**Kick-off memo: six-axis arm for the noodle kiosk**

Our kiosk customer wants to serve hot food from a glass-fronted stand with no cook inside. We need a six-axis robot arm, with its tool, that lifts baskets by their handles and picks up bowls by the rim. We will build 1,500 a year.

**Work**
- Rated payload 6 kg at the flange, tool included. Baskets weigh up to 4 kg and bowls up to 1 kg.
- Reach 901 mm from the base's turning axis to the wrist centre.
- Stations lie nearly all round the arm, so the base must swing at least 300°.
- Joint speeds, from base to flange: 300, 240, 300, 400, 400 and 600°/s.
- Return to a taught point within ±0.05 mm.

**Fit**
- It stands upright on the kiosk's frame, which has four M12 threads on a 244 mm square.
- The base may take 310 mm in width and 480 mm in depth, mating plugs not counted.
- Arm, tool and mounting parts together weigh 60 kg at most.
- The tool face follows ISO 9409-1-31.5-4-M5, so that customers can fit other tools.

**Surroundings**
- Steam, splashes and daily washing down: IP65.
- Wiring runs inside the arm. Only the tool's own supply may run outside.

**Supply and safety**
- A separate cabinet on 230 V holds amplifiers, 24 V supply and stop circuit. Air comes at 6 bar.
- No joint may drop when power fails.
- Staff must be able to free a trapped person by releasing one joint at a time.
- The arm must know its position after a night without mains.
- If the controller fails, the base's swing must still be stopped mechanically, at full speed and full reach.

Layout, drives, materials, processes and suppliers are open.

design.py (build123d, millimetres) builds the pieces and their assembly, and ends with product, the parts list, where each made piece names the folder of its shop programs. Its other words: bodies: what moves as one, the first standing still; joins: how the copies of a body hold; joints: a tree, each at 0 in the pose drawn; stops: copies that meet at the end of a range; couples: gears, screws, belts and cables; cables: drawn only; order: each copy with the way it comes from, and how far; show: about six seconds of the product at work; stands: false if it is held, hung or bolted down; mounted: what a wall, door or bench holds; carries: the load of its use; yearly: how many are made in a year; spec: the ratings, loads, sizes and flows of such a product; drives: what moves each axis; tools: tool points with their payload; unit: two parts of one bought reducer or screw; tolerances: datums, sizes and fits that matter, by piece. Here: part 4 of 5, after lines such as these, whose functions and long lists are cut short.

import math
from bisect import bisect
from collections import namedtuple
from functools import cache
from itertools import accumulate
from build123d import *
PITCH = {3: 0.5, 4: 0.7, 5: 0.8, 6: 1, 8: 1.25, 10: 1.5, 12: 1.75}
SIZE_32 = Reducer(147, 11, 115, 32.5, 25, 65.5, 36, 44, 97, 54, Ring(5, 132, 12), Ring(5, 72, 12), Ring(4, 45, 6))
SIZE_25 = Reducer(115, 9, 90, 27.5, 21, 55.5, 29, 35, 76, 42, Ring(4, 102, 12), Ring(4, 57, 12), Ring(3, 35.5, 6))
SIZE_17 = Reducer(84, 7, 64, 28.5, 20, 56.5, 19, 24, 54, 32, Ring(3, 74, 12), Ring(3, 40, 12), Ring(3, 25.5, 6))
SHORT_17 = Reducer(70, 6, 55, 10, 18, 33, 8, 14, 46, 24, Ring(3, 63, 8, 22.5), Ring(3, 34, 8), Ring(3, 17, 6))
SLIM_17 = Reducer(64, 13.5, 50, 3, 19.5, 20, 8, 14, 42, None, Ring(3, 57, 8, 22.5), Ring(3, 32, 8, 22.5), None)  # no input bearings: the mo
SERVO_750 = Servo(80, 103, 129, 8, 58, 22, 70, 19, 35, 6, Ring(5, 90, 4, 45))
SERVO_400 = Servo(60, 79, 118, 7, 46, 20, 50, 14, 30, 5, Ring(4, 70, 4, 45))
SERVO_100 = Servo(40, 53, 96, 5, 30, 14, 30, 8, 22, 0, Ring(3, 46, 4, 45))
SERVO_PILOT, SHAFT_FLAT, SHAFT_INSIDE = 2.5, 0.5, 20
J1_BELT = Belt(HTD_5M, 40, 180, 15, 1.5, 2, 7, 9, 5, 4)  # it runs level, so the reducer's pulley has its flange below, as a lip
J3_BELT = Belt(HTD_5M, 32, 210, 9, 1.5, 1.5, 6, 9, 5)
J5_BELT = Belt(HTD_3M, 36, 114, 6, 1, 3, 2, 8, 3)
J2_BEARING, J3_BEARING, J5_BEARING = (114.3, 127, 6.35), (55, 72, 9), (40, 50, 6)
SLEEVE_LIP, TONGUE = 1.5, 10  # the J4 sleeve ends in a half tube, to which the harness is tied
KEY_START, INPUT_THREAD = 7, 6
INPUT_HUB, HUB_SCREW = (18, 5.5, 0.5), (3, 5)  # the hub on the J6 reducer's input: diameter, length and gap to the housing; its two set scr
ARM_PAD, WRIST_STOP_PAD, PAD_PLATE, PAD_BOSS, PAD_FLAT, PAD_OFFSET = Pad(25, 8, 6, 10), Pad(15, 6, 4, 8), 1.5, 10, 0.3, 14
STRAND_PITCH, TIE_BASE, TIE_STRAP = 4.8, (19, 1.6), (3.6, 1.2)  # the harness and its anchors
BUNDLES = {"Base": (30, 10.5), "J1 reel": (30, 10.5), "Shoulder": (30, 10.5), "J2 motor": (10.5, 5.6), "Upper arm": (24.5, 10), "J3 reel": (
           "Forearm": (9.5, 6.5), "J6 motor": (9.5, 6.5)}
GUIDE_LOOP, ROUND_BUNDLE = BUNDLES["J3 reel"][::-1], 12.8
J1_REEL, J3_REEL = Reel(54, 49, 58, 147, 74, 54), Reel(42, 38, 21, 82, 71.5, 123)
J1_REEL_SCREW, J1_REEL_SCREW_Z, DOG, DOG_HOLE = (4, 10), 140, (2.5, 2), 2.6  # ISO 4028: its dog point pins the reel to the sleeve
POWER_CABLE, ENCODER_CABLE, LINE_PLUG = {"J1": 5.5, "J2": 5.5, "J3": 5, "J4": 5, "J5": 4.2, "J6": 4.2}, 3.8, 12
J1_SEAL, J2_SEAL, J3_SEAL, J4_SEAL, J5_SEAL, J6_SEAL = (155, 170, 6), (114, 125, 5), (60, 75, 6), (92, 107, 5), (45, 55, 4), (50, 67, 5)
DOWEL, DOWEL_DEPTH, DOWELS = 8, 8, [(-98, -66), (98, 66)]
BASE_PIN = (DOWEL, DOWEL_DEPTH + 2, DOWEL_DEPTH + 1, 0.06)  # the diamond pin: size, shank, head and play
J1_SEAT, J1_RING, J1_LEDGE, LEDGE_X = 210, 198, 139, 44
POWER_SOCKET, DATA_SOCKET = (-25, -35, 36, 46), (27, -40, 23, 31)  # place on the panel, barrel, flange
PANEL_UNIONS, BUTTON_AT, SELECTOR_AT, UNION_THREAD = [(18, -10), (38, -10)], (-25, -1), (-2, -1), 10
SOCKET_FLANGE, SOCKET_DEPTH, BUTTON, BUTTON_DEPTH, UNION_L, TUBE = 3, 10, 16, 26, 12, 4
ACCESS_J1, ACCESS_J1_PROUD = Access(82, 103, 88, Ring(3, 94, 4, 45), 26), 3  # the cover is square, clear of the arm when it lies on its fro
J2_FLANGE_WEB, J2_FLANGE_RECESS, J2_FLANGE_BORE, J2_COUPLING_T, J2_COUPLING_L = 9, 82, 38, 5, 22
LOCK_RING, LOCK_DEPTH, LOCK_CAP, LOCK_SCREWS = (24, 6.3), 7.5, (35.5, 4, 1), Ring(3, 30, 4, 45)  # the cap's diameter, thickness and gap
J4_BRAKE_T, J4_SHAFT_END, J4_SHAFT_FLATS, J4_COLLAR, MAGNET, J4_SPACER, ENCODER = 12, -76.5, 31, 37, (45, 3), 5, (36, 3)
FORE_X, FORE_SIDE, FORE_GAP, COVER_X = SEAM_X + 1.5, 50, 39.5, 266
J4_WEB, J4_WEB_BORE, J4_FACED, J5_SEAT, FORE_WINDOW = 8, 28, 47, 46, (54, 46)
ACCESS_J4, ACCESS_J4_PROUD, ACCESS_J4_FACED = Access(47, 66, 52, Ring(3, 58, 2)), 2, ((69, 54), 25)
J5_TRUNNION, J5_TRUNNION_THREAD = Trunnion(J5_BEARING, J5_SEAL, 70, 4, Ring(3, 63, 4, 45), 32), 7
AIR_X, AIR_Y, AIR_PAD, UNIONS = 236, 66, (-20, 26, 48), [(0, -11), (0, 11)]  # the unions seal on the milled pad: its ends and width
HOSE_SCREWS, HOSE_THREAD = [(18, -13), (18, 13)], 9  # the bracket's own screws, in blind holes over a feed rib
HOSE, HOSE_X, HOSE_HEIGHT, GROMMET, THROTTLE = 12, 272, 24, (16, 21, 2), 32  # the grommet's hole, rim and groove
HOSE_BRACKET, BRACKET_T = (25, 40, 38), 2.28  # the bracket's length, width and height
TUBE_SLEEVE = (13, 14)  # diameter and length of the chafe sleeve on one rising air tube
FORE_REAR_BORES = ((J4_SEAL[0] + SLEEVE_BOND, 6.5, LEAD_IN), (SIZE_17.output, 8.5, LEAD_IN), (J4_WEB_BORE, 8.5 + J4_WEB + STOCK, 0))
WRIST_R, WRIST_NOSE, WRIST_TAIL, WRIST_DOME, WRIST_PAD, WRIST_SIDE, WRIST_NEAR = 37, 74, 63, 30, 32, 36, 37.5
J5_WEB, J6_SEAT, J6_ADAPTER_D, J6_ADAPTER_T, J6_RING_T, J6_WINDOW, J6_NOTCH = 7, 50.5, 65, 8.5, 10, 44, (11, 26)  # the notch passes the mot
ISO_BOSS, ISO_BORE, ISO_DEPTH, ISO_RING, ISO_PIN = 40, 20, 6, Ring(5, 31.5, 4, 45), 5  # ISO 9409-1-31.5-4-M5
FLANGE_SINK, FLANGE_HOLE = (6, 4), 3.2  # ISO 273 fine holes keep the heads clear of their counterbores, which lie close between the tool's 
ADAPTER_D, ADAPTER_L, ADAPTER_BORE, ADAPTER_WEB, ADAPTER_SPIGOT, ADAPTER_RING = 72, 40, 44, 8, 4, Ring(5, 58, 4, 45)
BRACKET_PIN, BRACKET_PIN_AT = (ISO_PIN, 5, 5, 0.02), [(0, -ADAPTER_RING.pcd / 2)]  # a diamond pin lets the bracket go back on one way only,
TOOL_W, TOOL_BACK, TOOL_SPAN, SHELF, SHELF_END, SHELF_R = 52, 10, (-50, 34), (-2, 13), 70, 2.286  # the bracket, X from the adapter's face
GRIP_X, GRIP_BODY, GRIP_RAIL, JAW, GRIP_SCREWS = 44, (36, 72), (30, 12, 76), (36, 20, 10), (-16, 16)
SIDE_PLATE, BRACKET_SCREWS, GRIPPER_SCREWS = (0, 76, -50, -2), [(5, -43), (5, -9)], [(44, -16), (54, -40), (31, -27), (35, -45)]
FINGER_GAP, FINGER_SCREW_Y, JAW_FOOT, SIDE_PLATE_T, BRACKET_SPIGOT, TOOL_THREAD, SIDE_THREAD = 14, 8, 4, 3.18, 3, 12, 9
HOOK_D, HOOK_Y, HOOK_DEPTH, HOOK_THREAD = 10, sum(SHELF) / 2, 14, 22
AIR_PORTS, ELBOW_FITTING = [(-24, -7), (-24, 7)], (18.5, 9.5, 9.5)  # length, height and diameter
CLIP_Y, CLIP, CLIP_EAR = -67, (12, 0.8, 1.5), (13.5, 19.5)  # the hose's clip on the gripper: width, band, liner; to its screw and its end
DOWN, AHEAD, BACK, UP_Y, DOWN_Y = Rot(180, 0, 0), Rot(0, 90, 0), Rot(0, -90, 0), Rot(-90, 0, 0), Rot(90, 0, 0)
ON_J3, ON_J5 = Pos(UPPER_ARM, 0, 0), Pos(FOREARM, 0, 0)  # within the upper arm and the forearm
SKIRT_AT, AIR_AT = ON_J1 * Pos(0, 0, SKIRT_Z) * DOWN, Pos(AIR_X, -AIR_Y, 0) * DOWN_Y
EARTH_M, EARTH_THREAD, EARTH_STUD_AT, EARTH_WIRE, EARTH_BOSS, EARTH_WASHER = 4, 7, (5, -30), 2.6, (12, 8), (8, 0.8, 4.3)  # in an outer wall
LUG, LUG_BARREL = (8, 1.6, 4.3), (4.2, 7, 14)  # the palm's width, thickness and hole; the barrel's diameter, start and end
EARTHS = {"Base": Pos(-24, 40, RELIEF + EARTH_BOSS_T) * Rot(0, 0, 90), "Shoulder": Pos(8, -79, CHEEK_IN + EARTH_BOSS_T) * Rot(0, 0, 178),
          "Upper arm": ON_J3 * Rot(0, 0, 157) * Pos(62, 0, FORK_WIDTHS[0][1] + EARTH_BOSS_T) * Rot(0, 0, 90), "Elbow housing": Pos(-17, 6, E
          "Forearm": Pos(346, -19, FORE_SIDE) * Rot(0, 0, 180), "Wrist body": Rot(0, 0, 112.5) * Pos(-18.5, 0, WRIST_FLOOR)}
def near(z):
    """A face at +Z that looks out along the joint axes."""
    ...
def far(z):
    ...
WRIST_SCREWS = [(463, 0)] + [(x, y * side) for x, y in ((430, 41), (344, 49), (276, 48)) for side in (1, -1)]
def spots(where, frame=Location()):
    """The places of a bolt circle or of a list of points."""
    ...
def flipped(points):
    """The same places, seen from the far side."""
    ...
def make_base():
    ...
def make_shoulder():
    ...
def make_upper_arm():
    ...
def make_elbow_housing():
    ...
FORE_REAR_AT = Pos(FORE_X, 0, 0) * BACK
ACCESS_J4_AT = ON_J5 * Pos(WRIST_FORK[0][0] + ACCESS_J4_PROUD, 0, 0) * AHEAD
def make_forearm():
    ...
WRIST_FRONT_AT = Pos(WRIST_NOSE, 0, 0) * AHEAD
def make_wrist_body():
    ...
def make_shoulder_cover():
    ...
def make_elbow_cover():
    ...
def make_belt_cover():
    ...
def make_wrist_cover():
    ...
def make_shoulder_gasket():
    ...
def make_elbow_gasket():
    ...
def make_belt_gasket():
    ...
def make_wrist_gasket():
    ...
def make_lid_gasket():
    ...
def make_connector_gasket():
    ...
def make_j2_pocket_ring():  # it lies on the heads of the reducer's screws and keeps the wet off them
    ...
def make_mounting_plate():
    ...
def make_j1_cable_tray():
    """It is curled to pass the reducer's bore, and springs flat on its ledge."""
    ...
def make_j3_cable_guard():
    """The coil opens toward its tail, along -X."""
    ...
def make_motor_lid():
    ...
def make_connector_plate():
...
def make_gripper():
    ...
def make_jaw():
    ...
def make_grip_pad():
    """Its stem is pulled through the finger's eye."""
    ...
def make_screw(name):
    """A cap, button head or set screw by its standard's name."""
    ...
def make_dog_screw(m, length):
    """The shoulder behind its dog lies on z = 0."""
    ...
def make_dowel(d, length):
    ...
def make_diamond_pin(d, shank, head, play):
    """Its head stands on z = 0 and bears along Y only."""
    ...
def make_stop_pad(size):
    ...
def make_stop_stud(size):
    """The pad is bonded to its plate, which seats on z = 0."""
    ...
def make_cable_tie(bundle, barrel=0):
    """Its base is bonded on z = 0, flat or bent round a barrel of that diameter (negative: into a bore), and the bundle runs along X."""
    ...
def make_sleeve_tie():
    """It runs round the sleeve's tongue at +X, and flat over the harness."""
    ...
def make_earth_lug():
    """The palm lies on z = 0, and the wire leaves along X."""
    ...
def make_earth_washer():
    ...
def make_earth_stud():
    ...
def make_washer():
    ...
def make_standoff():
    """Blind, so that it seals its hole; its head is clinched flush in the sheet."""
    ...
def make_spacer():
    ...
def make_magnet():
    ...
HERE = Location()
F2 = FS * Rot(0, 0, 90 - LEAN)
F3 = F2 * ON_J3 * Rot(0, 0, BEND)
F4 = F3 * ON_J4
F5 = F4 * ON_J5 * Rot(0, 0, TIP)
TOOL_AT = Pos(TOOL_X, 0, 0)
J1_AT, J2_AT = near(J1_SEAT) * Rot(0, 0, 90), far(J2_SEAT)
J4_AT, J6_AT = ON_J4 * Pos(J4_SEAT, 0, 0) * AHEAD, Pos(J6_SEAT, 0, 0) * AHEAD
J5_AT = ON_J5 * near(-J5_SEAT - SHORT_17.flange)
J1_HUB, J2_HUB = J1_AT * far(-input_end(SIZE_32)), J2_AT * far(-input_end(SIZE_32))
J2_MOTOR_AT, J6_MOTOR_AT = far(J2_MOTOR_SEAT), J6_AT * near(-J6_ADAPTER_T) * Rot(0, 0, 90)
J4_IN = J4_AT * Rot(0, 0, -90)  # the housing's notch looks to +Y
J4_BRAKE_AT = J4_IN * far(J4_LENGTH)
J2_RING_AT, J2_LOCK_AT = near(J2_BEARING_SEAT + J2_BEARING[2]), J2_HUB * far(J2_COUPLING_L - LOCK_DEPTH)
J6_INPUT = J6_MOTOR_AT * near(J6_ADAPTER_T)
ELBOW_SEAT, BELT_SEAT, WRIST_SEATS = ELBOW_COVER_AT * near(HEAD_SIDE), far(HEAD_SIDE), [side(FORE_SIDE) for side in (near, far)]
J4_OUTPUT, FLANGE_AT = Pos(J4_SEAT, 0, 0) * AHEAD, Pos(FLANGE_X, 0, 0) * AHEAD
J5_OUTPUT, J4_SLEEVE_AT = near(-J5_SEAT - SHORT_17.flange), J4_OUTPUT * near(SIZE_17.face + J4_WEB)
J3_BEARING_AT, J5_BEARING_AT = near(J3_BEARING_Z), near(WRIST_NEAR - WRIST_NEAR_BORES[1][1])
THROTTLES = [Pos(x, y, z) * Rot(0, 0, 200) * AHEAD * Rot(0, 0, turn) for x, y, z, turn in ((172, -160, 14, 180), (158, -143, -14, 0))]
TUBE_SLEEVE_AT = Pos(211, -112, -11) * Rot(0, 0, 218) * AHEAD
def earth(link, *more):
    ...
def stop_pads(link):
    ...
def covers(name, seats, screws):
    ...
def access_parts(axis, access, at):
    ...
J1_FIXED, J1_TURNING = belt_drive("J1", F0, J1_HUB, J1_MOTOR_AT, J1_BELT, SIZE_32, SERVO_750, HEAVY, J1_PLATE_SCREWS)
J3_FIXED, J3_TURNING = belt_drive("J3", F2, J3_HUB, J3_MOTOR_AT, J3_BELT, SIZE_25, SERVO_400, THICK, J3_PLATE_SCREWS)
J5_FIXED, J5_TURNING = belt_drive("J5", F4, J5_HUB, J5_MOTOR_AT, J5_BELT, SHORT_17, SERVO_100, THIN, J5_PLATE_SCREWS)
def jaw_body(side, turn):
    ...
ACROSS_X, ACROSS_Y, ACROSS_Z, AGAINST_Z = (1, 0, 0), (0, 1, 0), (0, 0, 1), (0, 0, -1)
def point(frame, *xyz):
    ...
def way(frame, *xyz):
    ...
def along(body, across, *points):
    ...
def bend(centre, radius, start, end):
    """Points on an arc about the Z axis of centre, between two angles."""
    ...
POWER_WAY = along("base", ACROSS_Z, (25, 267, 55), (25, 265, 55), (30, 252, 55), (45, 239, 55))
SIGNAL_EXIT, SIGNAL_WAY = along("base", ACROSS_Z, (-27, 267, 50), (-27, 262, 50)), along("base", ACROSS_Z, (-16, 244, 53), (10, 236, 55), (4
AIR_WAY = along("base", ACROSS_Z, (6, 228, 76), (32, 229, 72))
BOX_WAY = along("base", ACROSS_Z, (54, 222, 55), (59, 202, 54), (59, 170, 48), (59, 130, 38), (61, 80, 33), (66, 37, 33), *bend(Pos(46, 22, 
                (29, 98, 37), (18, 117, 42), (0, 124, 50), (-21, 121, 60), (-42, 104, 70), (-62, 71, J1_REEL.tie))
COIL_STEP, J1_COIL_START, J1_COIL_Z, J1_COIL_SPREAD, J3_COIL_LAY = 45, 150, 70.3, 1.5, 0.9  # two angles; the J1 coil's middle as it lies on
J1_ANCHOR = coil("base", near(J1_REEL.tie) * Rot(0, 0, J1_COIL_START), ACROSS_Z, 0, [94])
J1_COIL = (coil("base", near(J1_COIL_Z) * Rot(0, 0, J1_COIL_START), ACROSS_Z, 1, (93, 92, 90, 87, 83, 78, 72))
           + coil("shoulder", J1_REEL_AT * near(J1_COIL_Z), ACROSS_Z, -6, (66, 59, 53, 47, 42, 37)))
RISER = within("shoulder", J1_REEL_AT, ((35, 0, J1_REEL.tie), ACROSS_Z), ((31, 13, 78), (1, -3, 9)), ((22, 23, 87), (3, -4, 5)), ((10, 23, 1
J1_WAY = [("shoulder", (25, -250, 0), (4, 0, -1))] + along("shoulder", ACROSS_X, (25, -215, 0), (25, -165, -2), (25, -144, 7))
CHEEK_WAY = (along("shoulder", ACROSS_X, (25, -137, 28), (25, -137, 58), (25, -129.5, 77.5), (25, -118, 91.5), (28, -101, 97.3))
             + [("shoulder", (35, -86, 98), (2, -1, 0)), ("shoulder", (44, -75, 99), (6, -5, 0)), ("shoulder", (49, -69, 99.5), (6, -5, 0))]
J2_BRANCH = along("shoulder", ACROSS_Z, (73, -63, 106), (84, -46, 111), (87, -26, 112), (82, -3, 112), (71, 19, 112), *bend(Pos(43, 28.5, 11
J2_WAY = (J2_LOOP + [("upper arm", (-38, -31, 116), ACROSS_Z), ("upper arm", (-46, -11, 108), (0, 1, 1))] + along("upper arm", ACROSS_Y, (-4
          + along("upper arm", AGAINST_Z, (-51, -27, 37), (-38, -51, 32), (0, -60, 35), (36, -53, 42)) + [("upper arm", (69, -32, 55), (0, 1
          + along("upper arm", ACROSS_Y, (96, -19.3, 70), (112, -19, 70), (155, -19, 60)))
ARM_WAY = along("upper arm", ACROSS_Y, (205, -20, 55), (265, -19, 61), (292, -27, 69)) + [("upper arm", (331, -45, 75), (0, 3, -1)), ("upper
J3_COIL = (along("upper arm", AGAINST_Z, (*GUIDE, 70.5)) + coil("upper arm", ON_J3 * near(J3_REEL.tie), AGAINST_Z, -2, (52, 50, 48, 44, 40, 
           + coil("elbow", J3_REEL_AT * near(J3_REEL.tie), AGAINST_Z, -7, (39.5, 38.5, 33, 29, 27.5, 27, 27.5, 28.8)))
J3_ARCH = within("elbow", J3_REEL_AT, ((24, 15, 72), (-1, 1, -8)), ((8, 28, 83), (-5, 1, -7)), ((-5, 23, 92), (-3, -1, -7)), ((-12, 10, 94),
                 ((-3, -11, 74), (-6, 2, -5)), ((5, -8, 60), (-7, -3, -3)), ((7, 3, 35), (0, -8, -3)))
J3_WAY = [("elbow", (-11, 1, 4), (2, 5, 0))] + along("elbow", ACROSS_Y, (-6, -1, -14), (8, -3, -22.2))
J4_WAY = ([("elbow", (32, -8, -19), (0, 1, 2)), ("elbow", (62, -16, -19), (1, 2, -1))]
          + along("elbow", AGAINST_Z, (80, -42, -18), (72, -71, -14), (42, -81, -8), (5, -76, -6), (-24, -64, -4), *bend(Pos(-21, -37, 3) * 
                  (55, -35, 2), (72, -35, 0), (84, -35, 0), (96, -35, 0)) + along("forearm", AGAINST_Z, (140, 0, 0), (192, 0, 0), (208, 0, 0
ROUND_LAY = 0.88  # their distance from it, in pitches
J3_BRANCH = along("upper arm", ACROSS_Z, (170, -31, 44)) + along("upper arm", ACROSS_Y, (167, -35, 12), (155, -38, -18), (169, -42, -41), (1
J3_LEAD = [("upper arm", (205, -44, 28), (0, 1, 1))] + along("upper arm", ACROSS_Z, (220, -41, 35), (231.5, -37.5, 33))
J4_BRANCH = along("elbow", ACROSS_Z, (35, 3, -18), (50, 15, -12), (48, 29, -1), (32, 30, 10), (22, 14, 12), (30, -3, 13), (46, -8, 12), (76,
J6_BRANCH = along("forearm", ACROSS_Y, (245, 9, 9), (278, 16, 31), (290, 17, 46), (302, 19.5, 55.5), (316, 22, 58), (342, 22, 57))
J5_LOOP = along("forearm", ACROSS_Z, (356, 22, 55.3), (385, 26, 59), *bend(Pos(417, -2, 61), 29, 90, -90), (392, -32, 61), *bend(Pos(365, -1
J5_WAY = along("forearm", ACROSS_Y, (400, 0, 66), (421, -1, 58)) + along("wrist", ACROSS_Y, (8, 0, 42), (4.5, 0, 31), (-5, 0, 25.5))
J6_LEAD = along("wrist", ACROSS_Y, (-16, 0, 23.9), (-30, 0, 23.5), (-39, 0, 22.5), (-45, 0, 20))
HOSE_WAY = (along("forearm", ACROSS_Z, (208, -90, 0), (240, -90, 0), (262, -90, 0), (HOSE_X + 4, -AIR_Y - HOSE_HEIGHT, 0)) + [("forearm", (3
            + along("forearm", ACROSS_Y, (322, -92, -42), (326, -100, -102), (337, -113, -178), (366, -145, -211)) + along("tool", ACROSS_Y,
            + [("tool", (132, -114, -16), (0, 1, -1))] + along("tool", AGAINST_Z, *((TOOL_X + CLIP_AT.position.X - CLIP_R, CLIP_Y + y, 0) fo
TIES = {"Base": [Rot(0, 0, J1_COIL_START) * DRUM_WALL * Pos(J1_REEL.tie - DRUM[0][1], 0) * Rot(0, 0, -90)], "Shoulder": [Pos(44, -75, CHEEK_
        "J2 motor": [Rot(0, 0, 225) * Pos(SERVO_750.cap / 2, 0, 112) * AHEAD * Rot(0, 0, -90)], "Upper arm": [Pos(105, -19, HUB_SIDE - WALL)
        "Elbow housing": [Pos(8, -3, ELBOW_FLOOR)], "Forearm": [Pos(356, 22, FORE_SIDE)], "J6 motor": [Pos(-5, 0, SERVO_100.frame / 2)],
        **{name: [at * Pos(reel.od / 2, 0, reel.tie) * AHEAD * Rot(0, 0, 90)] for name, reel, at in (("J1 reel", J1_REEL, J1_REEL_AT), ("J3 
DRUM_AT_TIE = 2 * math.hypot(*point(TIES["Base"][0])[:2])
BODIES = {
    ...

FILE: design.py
    "forearm": (F4, {
        "Forearm": [HERE], **earth("Forearm"), "J4 seal ring": [FORE_REAR_AT * near(-FORE_REAR_BORES[0][1])], "J4 reducer output": [J4_OUTPUT], "J4 output screw": spots(SIZE_17.out, J4_OUTPUT * near(SIZE_17.face + J4_WEB)),
        "J4 cable sleeve": [J4_SLEEVE_AT], "J4 sleeve tie": [J4_SLEEVE_AT * near(TONGUE / 2)], "Forearm cable tie": TIES["Forearm"], **access_parts("J4", ACCESS_J4, ACCESS_J4_AT),
        "J5 reducer": [J5_AT], "J5 reducer screw": spots(SHORT_17.fixing, J5_AT * DOWN), **J5_FIXED,
        "J5 trunnion": [ON_J5 * near(FORE_SIDE)], "J5 trunnion screw": spots(J5_TRUNNION.ring, ON_J5 * near(FORE_SIDE + J5_TRUNNION.thick)),
        "J5 bearing inner ring": [ON_J5 * J5_BEARING_AT],
        **stop_pads("Forearm"), **covers("Wrist", WRIST_SEATS, WRIST_SCREWS),
        "Hose bracket": [AIR_AT], "Hose bracket screw": spots(HOSE_SCREWS, AIR_AT * near(BRACKET_T)), "Air outlet union": spots(UNIONS, AIR_AT),
        "Hose grommet": [AIR_AT * Pos(HOSE_X - AIR_X - (BRACKET_T - GROMMET[2]) / 2, 0, HOSE_HEIGHT) * AHEAD], "Throttle valve": THROTTLES, "Tube sleeve": [TUBE_SLEEVE_AT]}),
    "wrist": (F5, {
        "Wrist body": [HERE], "J5 reducer output": [J5_OUTPUT], "J5 output screw": spots(SHORT_17.out, J5_OUTPUT * near(SHORT_17.face + J5_WEB)),
        "J5 bearing outer ring": [J5_BEARING_AT], "J5 seal": [near(WRIST_NEAR) * DOWN], **earth("Wrist body"), "J6 motor cable tie": TIES["J6 motor"],
        "J6 motor adapter": [J6_AT], "J6 motor": [J6_MOTOR_AT], "J6 motor screw": spots(SERVO_100.fixing, J6_MOTOR_AT * far(SERVO_100.ear)),
        "J6 reducer": [J6_AT], "J6 reducer screw": spots(SLIM_17.fixing, J6_AT * near(SLIM_17.flange)), "J6 seal": [WRIST_FRONT_AT * DOWN]}),
    "tool": (F5, {
        "J6 reducer output": [J6_AT], "Tool flange": [FLANGE_AT], "J6 output screw": spots(SLIM_17.out, FLANGE_AT * near(-FLANGE_SINK[1])),
        "Tool dowel": spots(ISO_PIN_AT, FLANGE_AT * near(-5)), "Tool adapter": [FLANGE_AT], "Tool adapter screw": spots(ISO_RING, FLANGE_AT * near(ADAPTER_WEB)),
        "Bracket dowel": [FLANGE_AT * Pos(*BRACKET_PIN_AT[0], ADAPTER_L) * Rot(0, 0, 90)], "Tool bracket": [TOOL_AT], "Tool bracket screw": spots(ADAPTER_RING, TOOL_AT * Pos(TOOL_BACK, 0, 0) * AHEAD),
        "Basket hook": [TOOL_AT * Pos(SHELF_END - HOOK_DEPTH, HOOK_Y, 0)], "Hook nut": [TOOL_AT * Pos(SHELF_END, HOOK_Y, 0) * AHEAD],
        "Gripper": [TOOL_AT * GRIPPER_AT], "Gripper screw": spots([(GRIP_X, z) for z in GRIP_SCREWS], TOOL_AT * Pos(0, SHELF[1], 0) * UP_Y),
        "Side plate": [TOOL_AT * near(z) for z in (TOOL_W / 2, -TOOL_W / 2 - SIDE_PLATE_T)],
        "Side plate screw": (spots(BRACKET_SCREWS + GRIPPER_SCREWS, TOOL_AT * near(TOOL_W / 2 + SIDE_PLATE_T))
                             + spots(flipped(BRACKET_SCREWS + GRIPPER_SCREWS), TOOL_AT * far(TOOL_W / 2 + SIDE_PLATE_T))),
        "Air elbow": [TOOL_AT * GRIPPER_AT * at for *_, at in GRIPPER_HOLES[-2:]],
        "Hose clip": [TOOL_AT * CLIP_AT], "Hose clip screw": [TOOL_AT * CLIP_AT * Pos(CLIP_EAR[0], 0, 2 * CLIP[1])]}),
    "near jaw": jaw_body("Near", 0), "far jaw": jaw_body("Far", 180), **J1_TURNING, **J3_TURNING, **J5_TURNING,
    "J2 input": (F2, {
        "J2 reducer input": [J2_AT], "J2 coupling": [J2_HUB], "J2 coupling screw": spots(SIZE_32.drive, J2_HUB * near(J2_COUPLING_T)),
        "J2 motor shaft": [J2_MOTOR_AT], "J2 key": [J2_MOTOR_AT * key_at(SERVO_750)],
        "J2 locking ring": [J2_LOCK_AT], "J2 locking cone": [J2_LOCK_AT], "J2 clamp cap": [J2_LOCK_AT * near(LOCK_RING[1])], "J2 clamp screw": spots(LOCK_SCREWS, J2_LOCK_AT * near(LOCK_DEPTH + sum(LOCK_CAP[1:])))}),
    "J4 input": (F3, {
        "J4 reducer input": [J4_IN], "J4 rotor shaft": [J4_IN], "J4 rotor screw": spots(SIZE_17.drive, J4_IN * far(-J4_SHAFT_END)), "J4 rotor": [J4_IN * near(ROTOR_Z)],
        "J4 brake disc": [J4_BRAKE_AT], "J4 encoder magnet": [J4_BRAKE_AT * near(J4_BRAKE_T + 1)]}),
    "J6 input": (F5, {
        "J6 reducer input": [J6_INPUT], "J6 motor shaft": [J6_MOTOR_AT],
        "J6 set screw": [J6_INPUT * at * near(-flat) for at, flat in zip(hub_screws(SERVO_100.shaft / 2 + HUB_SCREW[1]), (SHAFT_FLAT, 0))]}),
}
AT = {name: [frame * at for at in where] for frame, pieces in BODIES.values() for name, where in pieces.items()}
# Screws and studs are set with medium thread lock, which also seals the threads that go right through a wall; the faces of each drive get liquid gasket
# The earth screws go in dry. So do the screws of the plastic covers, which thread lock would crack: they come with a nylon patch (DIN 267-28).
SCREWS = {
    "ISO4762 M10x35": ["Foot screw"], "ISO4762 M5x25": ["Gripper screw"], "ISO4762 M5x20": ["J1 reducer screw", "J2 reducer screw", "Tool bracket screw"],
    "ISO4762 M5x16": ["J1 plate screw", "J1 output screw", "J2 flange screw", "J2 output screw", "J2 motor screw", "J2 journal screw", "Tool adapter screw"], "ISO4762 M5x14": ["J1 motor screw"],
    "ISO4762 M5x8": ["Hose clip screw"], "ISO4762 M4x16": ["J3 reducer screw", "J3 output screw", "J4 housing screw", "Near finger screw", "Far finger screw"],
    "ISO4762 M4x12": ["J1 pulley screw", "J3 motor screw", "J3 plate screw", "J3 trunnion screw"], "ISO4762 M4x10": ["J2 coupling screw"],
    "ISO4762 M3x45": ["J4 rotor screw"], "ISO4762 M3x30": ["J6 reducer screw"], "ISO4762 M3x25": ["J4 brake screw"],
    "ISO4762 M3x12": ["J4 reducer screw", "J4 output screw", "J5 reducer screw", "J5 output screw", "J6 output screw"],
    "ISO4762 M3x10": ["J2 clamp screw", "J3 pulley screw", "J5 trunnion screw", "J6 motor screw"], "ISO4762 M3x8": ["J5 motor screw", "J5 plate screw"], "ISO4762 M3x6": ["J5 pulley screw", "Socket screw", "Board screw"],
    "ISO7380 M4x12": ["Lid screw"], "ISO7380 M4x10": ["Connector plate screw", "Hose bracket screw", "Side plate screw"], "ISO7380 M3x10": ["Shoulder cover screw", "Elbow cover screw", "Belt cover screw", "Wrist cover screw"],
    "ISO7380 M4x8": [f"{link} earth screw" for link in EARTHS], "ISO7380 M3x8": ["J1 access screw", "J4 access screw"],
    "ISO4026 M5x8": ["J1 set screw", "J3 set screw"], "ISO4026 M3x6": ["J5 set screw"], "ISO4026 M3x5": ["J6 set screw"]}
OUTSIDE_SCREWS = ("Foot screw", "Hose clip screw", "Socket screw", "J6 output screw", "Tool adapter screw", "Tool bracket screw", "Gripper screw", "Near finger screw", "Far finger screw")  # A4-80
SCREW = {name: size for size, names in SCREWS.items() for name in names}


def copies(*names):
    return [f"{name}-{k + 1}" if name in AT else name for name in names for k in range(len(AT.get(name, [name])))]


# ================================================================ harness
def strand(d, finish, *legs):
    """A cable along legs (way, column, row); a leg may also be (body, *places)."""
    stations = []
    for leg in legs:
        route, column, row = leg if isinstance(leg[0], list) else (along(leg[0], ACROSS_X, *leg[1:]), 0, 0)
        stations += [(body, Vector(point(BODIES[body][0], *p)), Vector(way(BODIES[body][0], *across)), column, row) for body, p, across in route]

    def headings(points):
        steps = [b - a for a, b in zip(points, points[1:])]
        middle = [(a / a.dot(a) + b / b.dot(b)).normalized() for a, b in zip(steps, steps[1:])]
        return [steps[0].normalized(), *middle, steps[-1].normalized()]

    points = []
    for (_, p, across, column, row), heading in zip(stations, headings([s[1] for s in stations])):
        up = heading.cross(across).normalized() if column or row else across
        points.append(p + (up.cross(heading) * column + up * row) * STRAND_PITCH)
    return {"d": d, "finish": finish, "through": [[s[0], [round(v, 2) for v in p], [round(v, 4) for v in h]] for s, p, h in zip(stations, points, headings(points))]}


def on(body, place, *points):
    """Points of a cable's end, given from a piece's place."""
    return (body, *(tuple(point(BODIES[body][0].inverse() * place, *p)) for p in points))


def trunk(column, row, in_sleeve=None):
    """From the motor box through J1 into the shoulder's near cheek. It is six columns wide, but five in the sleeve, where the pair of J2 lies on top."""
    return ((BOX_WAY + J1_ANCHOR, column - 0.5, row), (J1_COIL, column - 0.5, row + math.copysign((J1_COIL_SPREAD - 1) / 2, row)), (RISER, column - 0.5, row),
            (J1_WAY, *(in_sleeve or (column, row))), (CHEEK_WAY, column - 0.5, row))


def up_the_arm(column, row):
    """Four legs, from the shoulder's tie to the elbow's; the pair of J3 leaves after the first."""
    return (J2_WAY, column, row), (ARM_WAY, column, row), (J3_COIL + J3_ARCH, (column - 0.5) * J3_COIL_LAY, row), (J3_WAY, column, row)


def through_j4(turn):
    """A strand's leg in the round bundle, at this angle about the earth wire."""
    return J4_WAY, ROUND_LAY * math.cos(math.radians(turn)), ROUND_LAY * math.sin(math.radians(turn))


def air_tubes(k, side):
    """From the base to the forearm, from there to a throttle valve, and from the valve through the hose to the gripper."""
    union, valve, elbow, z = AT["Air outlet union"][k], AT["Throttle valve"][1 - k], AT["Air elbow"][1 - k], side * 11
    x, y, _ = THROTTLES[1 - k].position
    inlet, (length, height, _) = -PANEL_UNIONS[k][0], ELBOW_FITTING
    rising = ("forearm", (x + 46, y / 2 - 46, z)) if k else on("forearm", AT["Tube sleeve"][0], (0, 0, 0), (0, 0, TUBE_SLEEVE[1]))
    return [strand(TUBE, "white plastic", ("base", (inlet, 265, 80), (inlet, 263, 80), (inlet + 3, 245, 79), (inlet / 2 + 2 - 4 * k, 236 - 7 * k, 77)), (AIR_WAY, 0, side / 2),
                   *trunk(1, side / 2), *up_the_arm(1, side / 2), through_j4(30 * side - 90), ("forearm", (226, -9, side * 4), (235, -29, side * 9)), on("forearm", union, (0, 0, -22), (0, 0, -UNION_L))),
            strand(TUBE, "#e8eef0 plastic", on("forearm", union, (0, 0, UNION_L), (0, 0, 20)), rising, on("forearm", valve, (0, 0, -24), (0, 0, -THROTTLE / 2))),
            strand(TUBE, "#e8eef0 plastic", on("forearm", valve, (0, 0, THROTTLE / 2), (0, 0, 18)), ("forearm", (x - 33, y - 4, z), (x - 41, y + 11, side * 11), (x - 33, y + 26, side * 8), (180, -100, side * 4)),
                   (HOSE_WAY, side * 0.45, 0), on("tool", elbow, (length + 2, 0, height), (length - 2, 0, height)))]


def earth_wires():
    def into(body, link, k=0):
        """Into a lug's barrel."""
        return on(body, AT[f"{link} earth lug"][k], *((LUG_BARREL[2] + x, 0, LUG_BARREL[0] / 2) for x in (2, -2)))

    return [strand(EARTH_WIRE, "#9ab020 rubber", *legs) for legs in (
        [(POWER_WAY, 0, 0), *trunk(0.5, 0), *up_the_arm(0.5, 0), (J4_WAY, 0, 0), (J6_BRANCH, -1.6, 0), (J5_LOOP[:1], 0.5, 0), (J5_LOOP[1:], -0.5, 0), (J5_WAY, 0, -0.4),
         ("wrist", (-13, 5, 25), (-17, 15, 23), (-16, 24, 16), (-14, 27, 2), (-11, 25, -14), (-7.5, 18, -22.5)), into("wrist", "Wrist body")],
        [(POWER_WAY[2:3], 0, 0), ("base", (22, 243, 40), (8, 250, 28), (-3, 263, 31)), into("base", "Base", 1)],
        [(BOX_WAY[-1:], 0, 0), ("base", (-61, 93, 66), (-52, 102, 44), (-36, 92, 25), (-25, 70, 17)), into("base", "Base")],
        [(CHEEK_WAY[3:4], 0, 0), ("shoulder", (8, -108, 97), (-10, -102, 100), (-19, -93, 101), (-17, -82, 101)), into("shoulder", "Shoulder")],
        [(J2_WAY[-2:-1], 0.5, 0), (J2_WAY[-1:] + ARM_WAY[:3], 0.5, -1), ("upper arm", (316, -27, 68), (340, -26, 67.5), (358, -23, 60.5), (374, -14, 55.5), (387, -1, 57)), into("upper arm", "Upper arm")],
        [(J6_BRANCH[-1:], -1.6, 0), ("forearm", (324, 7, 55), (313, -5, 54), (318, -16, 52.5)), into("forearm", "Forearm")],
        [(J3_WAY[-1:], 0.5, 0), ("elbow", (23, -10, -14), (18, -25, -14), (0, -32, -18), (-14, -22, -22)), into("elbow", "Elbow housing")])]

def motor_cables(axis, place, column, row, legs, branch=(), ends=((), ()), in_sleeve=(None, None)):
    """A motor's power cable from the motor socket, and its encoder's cable from the signal socket, where it is the place-th of six. Both follow that many legs up the arm."""
    power = [(POWER_WAY, column - 0.5, row), *trunk(column, row, in_sleeve[0]), *up_the_arm(column, row)[:legs], *((way, *(v * row for v in spread)) for way, *spread in branch), *ends[0]]
    encoder = [(SIGNAL_EXIT, place % 3 - 1, place // 3 - 0.5), (SIGNAL_WAY, column - 0.5, -row), *trunk(column, -row, in_sleeve[1]), *up_the_arm(column, -row)[:legs],
               *((way, *(-v * row for v in spread)) for way, *spread in branch), *ends[1]]
    return [strand(POWER_CABLE[axis], POWER_SHEATH, *power), strand(ENCODER_CABLE, SIGNAL_SHEATH, *encoder)]


POWER_SHEATH, SIGNAL_SHEATH = "#e0701c rubber", "#5a4a8a rubber"


def cables():
    j1_plug = servo_plug(SERVO_750).Z + J1_LEDGE
    # the J1 motor's pair has a service loop of its own, folded beside the motor
    j1_way = ([("base", (-40, 226, 37), (1, 1, 0))] + along("base", ACROSS_X, (-52, 200, 48), *bend(Pos(-52, 152, 36) * BACK, 21, 0, -180), (-52, 185, 15), (-52, 220, 15))
              + [("base", (-44, 243, 16), (1, -1, 0)), ("base", (-24, 251, 17), (0, -1, 0)), ("base", (-6, 242, 19), (-1, -1, 0))] + along("base", (-1, 0, 0), (0, 224, j1_plug), (0, 220, j1_plug)))
    return [
        strand(POWER_CABLE["J1"], POWER_SHEATH, ("base", (15, 267, 47), (15, 264, 47), (12, 251, 44), (2, 240, 37), (-18, 235, 33)), (j1_way, 0.55, 0)),
        strand(ENCODER_CABLE, SIGNAL_SHEATH, (SIGNAL_EXIT, -1, -0.5), ("base", (-33, 244, 38)), (j1_way, -0.55, 0)),
        *motor_cables("J2", 5, 3, 0.5, 0, [(J2_BRANCH, -1, 0)], [[("upper arm", (-30.5, -17, z), (-33, -11.6, z))] for z in (109.6, 114.4)], ((0.5, 1.55), (-0.5, 1.5))),
        *motor_cables("J3", 3, -2, 0.5, 1, [(J3_BRANCH, 0, 1), (J3_LEAD, 1, 0)]),
        *motor_cables("J4", 2, 2, -0.5, 4, [(J4_BRANCH, 1, 0)], [[("elbow", (91, 9.5, 3), (110, 8.5, 0), (117.5, -2, 0), (118, -7, 0))], [("elbow", (86, -6, 10), (92, -7, 9))]]),
        *motor_cables("J5", 4, -1, -0.5, 4, ends=[[through_j4(turn), ("forearm", (235, y, 11), (262, y, 28), (278, y, 36), (286, y, 37))] for turn, y in ((120, -2.4), (60, 2.4))]),
        *motor_cables("J6", 1, 0, 0.5, 4, [(J4_WAY, 2 * ROUND_LAY, 0), (J6_BRANCH, 1, 0), (J5_LOOP, 0, -1), (J5_WAY + J6_LEAD, 1, 0)]),
        *(strand(LINE_PLUG, "black plastic", (branch[-2:], 0, 0)) for branch in (J3_BRANCH, J4_BRANCH, J6_BRANCH)),
        strand(1.5, "red rubber", ("elbow", (88, 2, 4), (97, 5, 5), (103, 5.5, 4.5), (106, 2.7, 4.5))),  # the J4 brake's lead, from its power cable
        # leads of the service board: 24 V and the cell, the brakes, the button and the selector
        strand(4, SIGNAL_SHEATH, ("base", (-27, 267, 59), (-27, 262, 59), (-28, 242, 68), (-28, 236, 90), (-28, 243, 108), (-28, 259, 114), (-28, 263.4, 114))),
        strand(4, SIGNAL_SHEATH, ("base", (15, 267, 63), (15, 264, 63), (13, 243, 76), (8, 232, 96), (4, 241, 111), (2, 258, 114), (2, 263.4, 114))),
        strand(2, "red rubber", ("base", (25, 251, 89), (25, 249, 89), (26, 241, 95), (28, 241, 106), (28, 251, 113), (28, 260, 114), (28, 263.4, 114))),
        strand(4, "red rubber", ("base", (2, 251, 89), (2, 248, 89), (8, 239, 94), (19, 239, 105), (23, 250, 113), (23, 260, 114), (23, 263.4, 114))),
        *earth_wires(), *air_tubes(0, -1), *air_tubes(1, 1), strand(HOSE, "#8b979e rubber", (HOSE_WAY, 0, 0))]


if __name__ == "__main__":
    assembly = Compound(children=[
        AT["Mounting plate"][0] * make_mounting_plate(),  # Mounting plate-1
        AT["Base dowel"][0] * make_dowel(DOWEL, 2 * DOWEL_DEPTH),  # Base dowel-1
        AT["Base"][0] * make_base(),  # Base-1
        AT["Base diamond pin"][0] * make_diamond_pin(*BASE_PIN),  # Base diamond pin-1
        *[at * make_washer() for at in AT["Foot washer"]],  # Foot washer
        *[at * make_screw(SCREW["Foot screw"]) for at in AT["Foot screw"]],  # Foot screw
        AT["J1 reducer"][0] * make_reducer(SIZE_32),  # J1 reducer-1
        *[at * make_screw(SCREW["J1 reducer screw"]) for at in AT["J1 reducer screw"]],  # J1 reducer screw
        AT["J1 seal ring"][0] * make_j1_seal_ring(),  # J1 seal ring-1
        AT["J1 belt"][0] * make_belt(J1_BELT),  # J1 belt-1
        AT["J1 motor plate"][0] * make_j1_motor_plate(),  # J1 motor plate-1
        AT["J1 motor"][0] * make_servo(SERVO_750),  # J1 motor-1
        *[at * make_screw(SCREW["J1 motor screw"]) for at in AT["J1 motor screw"]],  # J1 motor screw
        *[at * make_screw(SCREW["J1 plate screw"]) for at in AT["J1 plate screw"]],  # J1 plate screw
        AT["J1 stop pin"][0] * make_j1_stop_pin(),  # J1 stop pin-1
        AT["J1 stop buffer"][0] * make_buffer(),  # J1 stop buffer-1
        AT["Base cable tie"][0] * make_cable_tie(BUNDLES["Base"], -DRUM_AT_TIE),  # Base cable tie-1
        AT["J1 cable tray"][0] * make_j1_cable_tray(),  # J1 cable tray-1
        AT["Lid gasket"][0] * make_lid_gasket(),  # Lid gasket-1
        AT["Motor lid"][0] * make_motor_lid(),  # Motor lid-1
        *[at * make_screw(SCREW["Lid screw"]) for at in AT["Lid screw"]],  # Lid screw
        AT["Connector gasket"][0] * make_connector_gasket(),  # Connector gasket-1
        AT["Connector plate"][0] * make_connector_plate(),  # Connector plate-1
        *[at * make_screw(SCREW["Connector plate screw"]) for at in AT["Connector plate screw"]],  # Connector plate screw
        AT["Motor socket"][0] * make_socket(POWER_SOCKET),  # Motor socket-1
        AT["Signal socket"][0] * make_socket(DATA_SOCKET),  # Signal socket-1
        AT["Vent"][0] * make_vent(),  # Vent-1
        *[at * make_screw(SCREW["Socket screw"]) for at in AT["Socket screw"]],  # Socket screw
        *[at * make_union() for at in AT["Air inlet union"]],  # Air inlet union
        *[at * make_nut(UNION_THREAD, 12, 4) for at in AT["Union nut"]],  # Union nut
        AT["Earth stud"][0] * make_earth_stud(),  # Earth stud-1
        AT["Earth nut"][0] * make_nut(EARTH_M, 7, 5),  # Earth nut-1
        *[at * make_earth_lug() for at in AT["Base earth lug"]],  # Base earth lug
        *[at * make_earth_washer() for at in AT["Base earth washer"]],  # Base earth washer
        AT["Base earth screw"][0] * make_screw(SCREW["Base earth screw"]),  # Base earth screw-1
        AT["Brake release button"][0] * make_button(),  # Brake release button-1
        AT["Brake selector"][0] * make_selector(),  # Brake selector-1
        *[at * make_nut(BUTTON, 19, 2.5) for at in AT["Button nut"]],  # Button nut
        *[at * make_standoff() for at in AT["Board standoff"]],  # Board standoff
        AT["Service board"][0] * make_service_board(),  # Service board-1
        *[at * make_screw(SCREW["Board screw"]) for at in AT["Board screw"]],  # Board screw
        AT["Shoulder"][0] * make_shoulder(),  # Shoulder-1
        AT["Shoulder earth lug"][0] * make_earth_lug(),  # Shoulder earth lug-1
        AT["Shoulder earth washer"][0] * make_earth_washer(),  # Shoulder earth washer-1
        AT["Shoulder earth screw"][0] * make_screw(SCREW["Shoulder earth screw"]),  # Shoulder earth screw-1
        AT["J1 seal"][0] * make_seal(J1_SEAL),  # J1 seal-1
        AT["J1 reducer output"][0] * make_reducer_output(SIZE_32),  # J1 reducer output-1
        *[at * make_screw(SCREW["J1 output screw"]) for at in AT["J1 output screw"]],  # J1 output screw
        AT["J1 cable sleeve"][0] * make_j1_cable_sleeve(),  # J1 cable sleeve-1
        AT["J1 reel"][0] * make_j1_reel(),  # J1 reel-1
        AT["J1 reel screw"][0] * make_dog_screw(*J1_REEL_SCREW),  # J1 reel screw-1
        AT["J1 reel cable tie"][0] * make_cable_tie(BUNDLES["J1 reel"], J1_REEL.od),  # J1 reel cable tie-1
        AT["J1 access cover"][0] * make_j1_access_cover(),  # J1 access cover-1
        AT["J1 access O-ring"][0] * make_o_ring(ACCESS_J1.bore),  # J1 access O-ring-1
        *[at * make_screw(SCREW["J1 access screw"]) for at in AT["J1 access screw"]],  # J1 access screw
        AT["J2 reducer output"][0] * make_reducer_output(SIZE_32),  # J2 reducer output-1
        AT["J2 output flange"][0] * make_j2_output_flange(),  # J2 output flange-1
        *[at * make_screw(SCREW["J2 flange screw"]) for at in AT["J2 flange screw"]],  # J2 flange screw
        *[at * make_screw(SCREW["J2 output screw"]) for at in AT["J2 output screw"]],  # J2 output screw
        AT["J2 seal"][0] * make_seal(J2_SEAL),  # J2 seal-1
        AT["J2 bearing outer ring"][0] * make_bearing_ring(J2_BEARING, outer=True),  # J2 bearing outer ring-1
        *[at * make_stop_stud(ARM_PAD) for at in AT["J2 front stop stud"]],  # J2 front stop stud
        *[at * make_stop_pad(ARM_PAD) for at in AT["J2 front stop pad"]],  # J2 front stop pad
        *[at * make_stop_stud(ARM_PAD) for at in AT["J2 back stop stud"]],  # J2 back stop stud
        *[at * make_stop_pad(ARM_PAD) for at in AT["J2 back stop pad"]],  # J2 back stop pad
        AT["Shoulder cable tie"][0] * make_cable_tie(BUNDLES["Shoulder"]),  # Shoulder cable tie-1
        *[at * make_shoulder_gasket() for at in AT["Shoulder gasket"]],  # Shoulder gasket
        *[at * make_shoulder_cover() for at in AT["Shoulder cover"]],  # Shoulder cover
        *[at * make_limiter() for at in AT["Shoulder cover limiter"]],  # Shoulder cover limiter
        *[at * make_screw(SCREW["Shoulder cover screw"]) for at in AT["Shoulder cover screw"]],  # Shoulder cover screw
        AT["Upper arm"][0] * make_upper_arm(),  # Upper arm-1
        AT["Upper arm earth lug"][0] * make_earth_lug(),  # Upper arm earth lug-1
        AT["Upper arm earth washer"][0] * make_earth_washer(),  # Upper arm earth washer-1
        AT["Upper arm earth screw"][0] * make_screw(SCREW["Upper arm earth screw"]),  # Upper arm earth screw-1
        AT["J2 reducer"][0] * make_reducer(SIZE_32),  # J2 reducer-1
        *[at * make_screw(SCREW["J2 reducer screw"]) for at in AT["J2 reducer screw"]],  # J2 reducer screw
        AT["J2 pocket ring"][0] * make_j2_pocket_ring(),  # J2 pocket ring-1
        AT["J2 seal ring"][0] * make_j2_seal_ring(),  # J2 seal ring-1
        AT["J2 journal O-ring"][0] * make_o_ring(J2_SEAL[0]),  # J2 journal O-ring-1
        *[at * make_screw(SCREW["J2 journal screw"]) for at in AT["J2 journal screw"]],  # J2 journal screw
        AT["J2 bearing inner ring"][0] * make_bearing_ring(J2_BEARING, outer=False),  # J2 bearing inner ring-1
        AT["J2 motor"][0] * make_servo(SERVO_750),  # J2 motor-1
        *[at * make_screw(SCREW["J2 motor screw"]) for at in AT["J2 motor screw"]],  # J2 motor screw
        AT["J3 reducer"][0] * make_reducer(SIZE_25),  # J3 reducer-1
        *[at * make_screw(SCREW["J3 reducer screw"]) for at in AT["J3 reducer screw"]],  # J3 reducer screw
        AT["J3 belt"][0] * make_belt(J3_BELT),  # J3 belt-1
        AT["J3 motor plate"][0] * make_j3_motor_plate(),  # J3 motor plate-1
        AT["J3 motor"][0] * make_servo(SERVO_400),  # J3 motor-1
        *[at * make_screw(SCREW["J3 motor screw"]) for at in AT["J3 motor screw"]],  # J3 motor screw
        *[at * make_screw(SCREW["J3 plate screw"]) for at in AT["J3 plate screw"]],  # J3 plate screw
        AT["J3 trunnion"][0] * make_j3_trunnion(),  # J3 trunnion-1
        *[at * make_screw(SCREW["J3 trunnion screw"]) for at in AT["J3 trunnion screw"]],  # J3 trunnion screw
        AT["J3 bearing inner ring"][0] * make_bearing_ring(J3_BEARING, outer=False),  # J3 bearing inner ring-1
        *[at * make_stop_stud(ARM_PAD) for at in AT["J3 stop stud"]],  # J3 stop stud
        *[at * make_stop_pad(ARM_PAD) for at in AT["J3 stop pad"]],  # J3 stop pad
        AT["J2 motor cable tie"][0] * make_cable_tie(BUNDLES["J2 motor"], SERVO_750.cap),  # J2 motor cable tie-1
        AT["Upper arm cable tie"][0] * make_cable_tie(BUNDLES["Upper arm"]),  # Upper arm cable tie-1
        AT["Upper arm guide tie"][0] * make_cable_tie(GUIDE_LOOP),  # Upper arm guide tie-1
        *[at * make_j3_cable_guard() for at in AT["J3 cable guard"]],  # J3 cable guard
        AT["Elbow gasket"][0] * make_elbow_gasket(),  # Elbow gasket-1
        AT["Elbow cover"][0] * make_elbow_cover(),  # Elbow cover-1
        *[at * make_limiter() for at in AT["Elbow cover limiter"]],  # Elbow cover limiter
        *[at * make_screw(SCREW["Elbow cover screw"]) for at in AT["Elbow cover screw"]],  # Elbow cover screw
        AT["Belt gasket"][0] * make_belt_gasket(),  # Belt gasket-1
        AT["Belt cover"][0] * make_belt_cover(),  # Belt cover-1
        *[at * make_limiter() for at in AT["Belt cover limiter"]],  # Belt cover limiter
        *[at * make_screw(SCREW["Belt cover screw"]) for at in AT["Belt cover screw"]],  # Belt cover screw
        AT["Elbow housing"][0] * make_elbow_housing(),  # Elbow housing-1
        AT["J3 reducer output"][0] * make_reducer_output(SIZE_25),  # J3 reducer output-1
        *[at * make_screw(SCREW["J3 output screw"]) for at in AT["J3 output screw"]],  # J3 output screw
        AT["J3 bearing outer ring"][0] * make_bearing_ring(J3_BEARING, outer=True),  # J3 bearing outer ring-1
        AT["J3 seal"][0] * make_seal(J3_SEAL),  # J3 seal-1
        AT["Elbow housing earth lug"][0] * make_earth_lug(),  # Elbow housing earth lug-1
        AT["Elbow housing earth washer"][0] * make_earth_washer(),  # Elbow housing earth washer-1
        AT["Elbow housing earth screw"][0] * make_screw(SCREW["Elbow housing earth screw"]),  # Elbow housing earth screw-1
        AT["Elbow housing cable tie"][0] * make_cable_tie(BUNDLES["Elbow housing"]),  # Elbow housing cable tie-1
        AT["J3 reel"][0] * make_j3_reel(),  # J3 reel-1
        AT["J3 reel cable tie"][0] * make_cable_tie(BUNDLES["J3 reel"], J3_REEL.od),  # J3 reel cable tie-1
        AT["J4 seal"][0] * make_seal(J4_SEAL),  # J4 seal-1
        AT["J4 motor housing"][0] * make_j4_motor_housing(),  # J4 motor housing-1
        *[at * make_screw(SCREW["J4 housing screw"]) for at in AT["J4 housing screw"]],  # J4 housing screw
        AT["J4 reducer"][0] * make_reducer(SIZE_17),  # J4 reducer-1
        *[at * make_screw(SCREW["J4 reducer screw"]) for at in AT["J4 reducer screw"]],  # J4 reducer screw
        AT["J4 stator"][0] * make_stator(),  # J4 stator-1
        AT["J4 brake"][0] * make_brake(),  # J4 brake-1
        *[at * make_spacer() for at in AT["J4 encoder spacer"]],  # J4 encoder spacer
        AT["J4 encoder"][0] * make_encoder(),  # J4 encoder-1
        *[at * make_screw(SCREW["J4 brake screw"]) for at in AT["J4 brake screw"]],  # J4 brake screw
        AT["Forearm"][0] * make_forearm(),  # Forearm-1
        AT["Forearm earth lug"][0] * make_earth_lug(),  # Forearm earth lug-1
        AT["Forearm earth washer"][0] * make_earth_washer(),  # Forearm earth washer-1
        AT["Forearm earth screw"][0] * make_screw(SCREW["Forearm earth screw"]),  # Forearm earth screw-1
        AT["J4 seal ring"][0] * make_j4_seal_ring(),  # J4 seal ring-1
        AT["J4 reducer output"][0] * make_reducer_output(SIZE_17),  # J4 reducer output-1
        *[at * make_screw(SCREW["J4 output screw"]) for at in AT["J4 output screw"]],  # J4 output screw
        AT["J4 cable sleeve"][0] * make_j4_cable_sleeve(),  # J4 cable sleeve-1
        AT["J4 sleeve tie"][0] * make_sleeve_tie(),  # J4 sleeve tie-1
        AT["Forearm cable tie"][0] * make_cable_tie(BUNDLES["Forearm"]),  # Forearm cable tie-1
        AT["J4 access cover"][0] * make_j4_access_cover(),  # J4 access cover-1
        AT["J4 access O-ring"][0] * make_o_ring(ACCESS_J4.bore),  # J4 access O-ring-1
        *[at * make_screw(SCREW["J4 access screw"]) for at in AT["J4 access screw"]],  # J4 access screw
        AT["J5 reducer"][0] * make_reducer(SHORT_17),  # J5 reducer-1
        *[at * make_screw(SCREW["J5 reducer screw"]) for at in AT["J5 reducer screw"]],  # J5 reducer screw
        AT["J5 belt"][0] * make_belt(J5_BELT),  # J5 belt-1
        AT["J5 motor plate"][0] * make_j5_motor_plate(),  # J5 motor plate-1
        AT["J5 motor"][0] * make_servo(SERVO_100),  # J5 motor-1
        *[at * make_screw(SCREW["J5 motor screw"]) for at in AT["J5 motor screw"]],  # J5 motor screw
        *[at * make_screw(SCREW["J5 plate screw"]) for at in AT["J5 plate screw"]],  # J5 plate screw
        AT["J5 trunnion"][0] * make_j5_trunnion(),  # J5 trunnion-1
        *[at * make_screw(SCREW["J5 trunnion screw"]) for at in AT["J5 trunnion screw"]],  # J5 trunnion screw
        AT["J5 bearing inner ring"][0] * make_bearing_ring(J5_BEARING, outer=False),  # J5 bearing inner ring-1
        *[at * make_stop_stud(WRIST_STOP_PAD) for at in AT["J5 stop stud"]],  # J5 stop stud
        *[at * make_stop_pad(WRIST_STOP_PAD) for at in AT["J5 stop pad"]],  # J5 stop pad
        *[at * make_wrist_gasket() for at in AT["Wrist gasket"]],  # Wrist gasket
        *[at * make_wrist_cover() for at in AT["Wrist cover"]],  # Wrist cover
        *[at * make_limiter() for at in AT["Wrist cover limiter"]],  # Wrist cover limiter
        *[at * make_screw(SCREW["Wrist cover screw"]) for at in AT["Wrist cover screw"]],  # Wrist cover screw
        AT["Hose bracket"][0] * make_hose_bracket(),  # Hose bracket-1
        *[at * make_screw(SCREW["Hose bracket screw"]) for at in AT["Hose bracket screw"]],  # Hose bracket screw
        *[at * make_union() for at in AT["Air outlet union"]],  # Air outlet union
        AT["Hose grommet"][0] * make_grommet(),  # Hose grommet-1
        *[at * make_throttle() for at in AT["Throttle valve"]],  # Throttle valve
        AT["Tube sleeve"][0] * make_tube_sleeve(),  # Tube sleeve-1
        AT["Wrist body"][0] * make_wrist_body(),  # Wrist body-1
        AT["Wrist body earth lug"][0] * make_earth_lug(),  # Wrist body earth lug-1
        AT["Wrist body earth washer"][0] * make_earth_washer(),  # Wrist body earth washer-1
        AT["Wrist body earth screw"][0] * make_screw(SCREW["Wrist body earth screw"]),  # Wrist body earth screw-1
        AT["J5 reducer output"][0] * make_reducer_output(SHORT_17),  # J5 reducer output-1
        *[at * make_screw(SCREW["J5 output screw"]) for at in AT["J5 output screw"]],  # J5 output screw
        AT["J5 bearing outer ring"][0] * make_bearing_ring(J5_BEARING, outer=True),  # J5 bearing outer ring-1
        AT["J5 seal"][0] * make_seal(J5_SEAL),  # J5 seal-1
        AT["J6 motor adapter"][0] * make_j6_motor_adapter(),  # J6 motor adapter-1
        AT["J6 motor"][0] * make_servo(SERVO_100),  # J6 motor-1
        AT["J6 motor cable tie"][0] * make_cable_tie(BUNDLES["J6 motor"]),  # J6 motor cable tie-1
        *[at * make_screw(SCREW["J6 motor screw"]) for at in AT["J6 motor screw"]],  # J6 motor screw
        AT["J6 reducer"][0] * make_reducer(SLIM_17),  # J6 reducer-1
        *[at * make_screw(SCREW["J6 reducer screw"]) for at in AT["J6 reducer screw"]],  # J6 reducer screw
        AT["J6 seal"][0] * make_seal(J6_SEAL),  # J6 seal-1
        AT["J6 reducer output"][0] * make_reducer_output(SLIM_17),  # J6 reducer output-1
        AT["Tool flange"][0] * make_tool_flange(),  # Tool flange-1
        *[at * make_screw(SCREW["J6 output screw"]) for at in AT["J6 output screw"]],  # J6 output screw
        AT["Tool dowel"][0] * make_dowel(ISO_PIN, 10),  # Tool dowel-1
        AT["Tool adapter"][0] * make_tool_adapter(),  # Tool adapter-1
        *[at * make_screw(SCREW["Tool adapter screw"]) for at in AT["Tool adapter screw"]],  # Tool adapter screw
        AT["Bracket dowel"][0] * make_diamond_pin(*BRACKET_PIN),  # Bracket dowel-1
        AT["Tool bracket"][0] * make_tool_bracket(),  # Tool bracket-1
        *[at * make_screw(SCREW["Tool bracket screw"]) for at in AT["Tool bracket screw"]],  # Tool bracket screw
        AT["Basket hook"][0] * make_basket_hook(),  # Basket hook-1
        AT["Hook nut"][0] * make_nut(HOOK_D, 16, 5),  # Hook nut-1
        AT["Gripper"][0] * make_gripper(),  # Gripper-1
        *[at * make_screw(SCREW["Gripper screw"]) for at in AT["Gripper screw"]],  # Gripper screw
        *[at * make_side_plate() for at in AT["Side plate"]],  # Side plate
        *[at * make_screw(SCREW["Side plate screw"]) for at in AT["Side plate screw"]],  # Side plate screw
        *[at * make_elbow_fitting() for at in AT["Air elbow"]],  # Air elbow
        AT["Hose clip"][0] * make_hose_clip(),  # Hose clip-1
        AT["Hose clip screw"][0] * make_screw(SCREW["Hose clip screw"]),  # Hose clip screw-1
        AT["Near jaw"][0] * make_jaw(),  # Near jaw-1
        AT["Near finger"][0] * make_finger(),  # Near finger-1
        *[at * make_screw(SCREW["Near finger screw"]) for at in AT["Near finger screw"]],  # Near finger screw
        AT["Near grip pad"][0] * make_grip_pad(),  # Near grip pad-1
        AT["Far jaw"][0] * make_jaw(),  # Far jaw-1
        AT["Far finger"][0] * make_finger(),  # Far finger-1
        *[at * make_screw(SCREW["Far finger screw"]) for at in AT["Far finger screw"]],  # Far finger screw
        AT["Far grip pad"][0] * make_grip_pad(),  # Far grip pad-1
        AT["J1 motor shaft"][0] * make_servo_shaft(SERVO_750),  # J1 motor shaft-1
        AT["J1 motor pulley"][0] * make_motor_pulley(J1_BELT, SERVO_750),  # J1 motor pulley-1
        AT["J1 key"][0] * make_key(SERVO_750.key),  # J1 key-1
        AT["J1 set screw"][0] * make_screw(SCREW["J1 set screw"]),  # J1 set screw-1
        AT["J1 reducer input"][0] * make_reducer_input(SIZE_32),  # J1 reducer input-1
        AT["J1 pulley"][0] * make_j1_pulley(),  # J1 pulley-1
        *[at * make_screw(SCREW["J1 pulley screw"]) for at in AT["J1 pulley screw"]],  # J1 pulley screw
        AT["J3 motor shaft"][0] * make_servo_shaft(SERVO_400),  # J3 motor shaft-1
        AT["J3 motor pulley"][0] * make_motor_pulley(J3_BELT, SERVO_400),  # J3 motor pulley-1
        AT["J3 key"][0] * make_key(SERVO_400.key),  # J3 key-1
        AT["J3 set screw"][0] * make_screw(SCREW["J3 set screw"]),  # J3 set screw-1
        AT["J3 reducer input"][0] * make_reducer_input(SIZE_25),  # J3 reducer input-1
        AT["J3 pulley"][0] * make_j3_pulley(),  # J3 pulley-1
        *[at * make_screw(SCREW["J3 pulley screw"]) for at in AT["J3 pulley screw"]],  # J3 pulley screw
        AT["J5 motor shaft"][0] * make_servo_shaft(SERVO_100),  # J5 motor shaft-1
        AT["J5 motor pulley"][0] * make_motor_pulley(J5_BELT, SERVO_100),  # J5 motor pulley-1
        AT["J5 set screw"][0] * make_screw(SCREW["J5 set screw"]),  # J5 set screw-1
        AT["J5 reducer input"][0] * make_reducer_input(SHORT_17),  # J5 reducer input-1
        AT["J5 pulley"][0] * make_j5_pulley(),  # J5 pulley-1
        *[at * make_screw(SCREW["J5 pulley screw"]) for at in AT["J5 pulley screw"]],  # J5 pulley screw
        AT["J2 reducer input"][0] * make_reducer_input(SIZE_32),  # J2 reducer input-1
        AT["J2 coupling"][0] * make_j2_coupling(),  # J2 coupling-1
        *[at * make_screw(SCREW["J2 coupling screw"]) for at in AT["J2 coupling screw"]],  # J2 coupling screw
        AT["J2 motor shaft"][0] * make_servo_shaft(SERVO_750),  # J2 motor shaft-1
        AT["J2 key"][0] * make_key(SERVO_750.key),  # J2 key-1
        AT["J2 locking ring"][0] * make_locking_ring(outer=True),  # J2 locking ring-1
        AT["J2 locking cone"][0] * make_locking_ring(outer=False),  # J2 locking cone-1
        AT["J2 clamp cap"][0] * make_j2_clamp_cap(),  # J2 clamp cap-1
        *[at * make_screw(SCREW["J2 clamp screw"]) for at in AT["J2 clamp screw"]],  # J2 clamp screw
        AT["J4 reducer input"][0] * make_reducer_input(SIZE_17),  # J4 reducer input-1
        AT["J4 rotor shaft"][0] * make_j4_rotor_shaft(),  # J4 rotor shaft-1
        *[at * make_screw(SCREW["J4 rotor screw"]) for at in AT["J4 rotor screw"]],  # J4 rotor screw
        AT["J4 rotor"][0] * make_rotor(),  # J4 rotor-1
        AT["J4 brake disc"][0] * make_brake_disc(),  # J4 brake disc-1
        AT["J4 encoder magnet"][0] * make_magnet(),  # J4 encoder magnet-1
        AT["J6 reducer input"][0] * make_reducer_input(SLIM_17),  # J6 reducer input-1
        AT["J6 motor shaft"][0] * make_servo_shaft(SERVO_100),  # J6 motor shaft-1
        *[at * make_screw(SCREW["J6 set screw"]) for at in AT["J6 set screw"]],  # J6 set screw
    ])


# ================================================================ the product
def made(name, material, finish, folder=None, **more):
    return {name: {"folder": folder or name.lower().replace(" ", "_"), "material": material, "finish": finish, **more}}


def bought(name, what, material, finish, grams, **more):
    return {name: {"bought": what, "material": material, "finish": finish, "grams": grams, **more}}


def thread(m, at, depth, male=False, pitch=None):
    return {"male": male, "d": m, "pitch": pitch or PITCH[m], "from": point(at), "to": point(at, 0, 0, -depth)}


def reducer_unit(axis, r, what, grams):
    what += ", sealed, nickel-plated"
    drive = [thread(r.drive.m, at, INPUT_THREAD) for at in spots(r.drive, far(-input_end(r)))] if r.drive else [
        thread(HUB_SCREW[0], at, (INPUT_HUB[0] - SERVO_100.shaft) / 2) for at in hub_screws(INPUT_HUB[0] / 2)]
    return (bought(f"{axis} reducer", what, "steel", "nickel", grams[0])
            | bought(f"{axis} reducer output", what, "steel", "nickel", grams[1], threads=[thread(r.out.m, at, output_thread(r)) for at in spots(r.out, near(r.face))])
            | bought(f"{axis} reducer input", what, "steel", "ground steel", grams[2], threads=drive))


def servo_unit(axis, watts, torque, brake, grams):
    what = f"AC servo motor {watts} W, {torque} N m, 6000 rpm, with 24 V brake {brake} N m, thermal protector and multi-turn absolute encoder" + ", flying leads" * (axis in ("J3", "J6")) + ", shaft seal" * (axis == "J6")
    return bought(f"{axis} motor", what, "aluminium", "black paint", grams[0]) | bought(f"{axis} motor shaft", what, "steel", "ground steel", grams[1])

def belt_parts(axis, belt, s, grams):
    pitch, hole = belt.tooth.pitch, Pos(hub_radius(s), 0, set_screw_z(belt)) * AHEAD
    return (bought(f"{axis} belt", f"timing belt HTD {pitch}M, {belt.width} wide, endless, {belt_teeth(belt) * pitch} long, {belt_teeth(belt)} teeth", "rubber", "black rubber", grams[0], flexible=True)
            | bought(f"{axis} motor pulley", f"timing pulley HTD {pitch}M, {belt.teeth} teeth, {belt.width} mm belt, bore {s.shaft}" + ", keyway" * bool(s.key), "aluminium", "aluminium", grams[1],
                     threads=[thread(belt.screw, hole, hub_radius(s) - s.shaft / 2)])
            | made(f"{axis} pulley", ALLOY, "hard anodised aluminium") | made(f"{axis} motor plate", STEEL, "zinc steel"))


def bearing_unit(axis, size, load, grams):
    what = "thin section bearing {} x {} x {}, radial, sealed, {} kN".format(*size, load)
    return bought(f"{axis} bearing outer ring", what, "bearing steel", "ground steel", grams[0]) | bought(f"{axis} bearing inner ring", what, "bearing steel", "ground steel", grams[1])
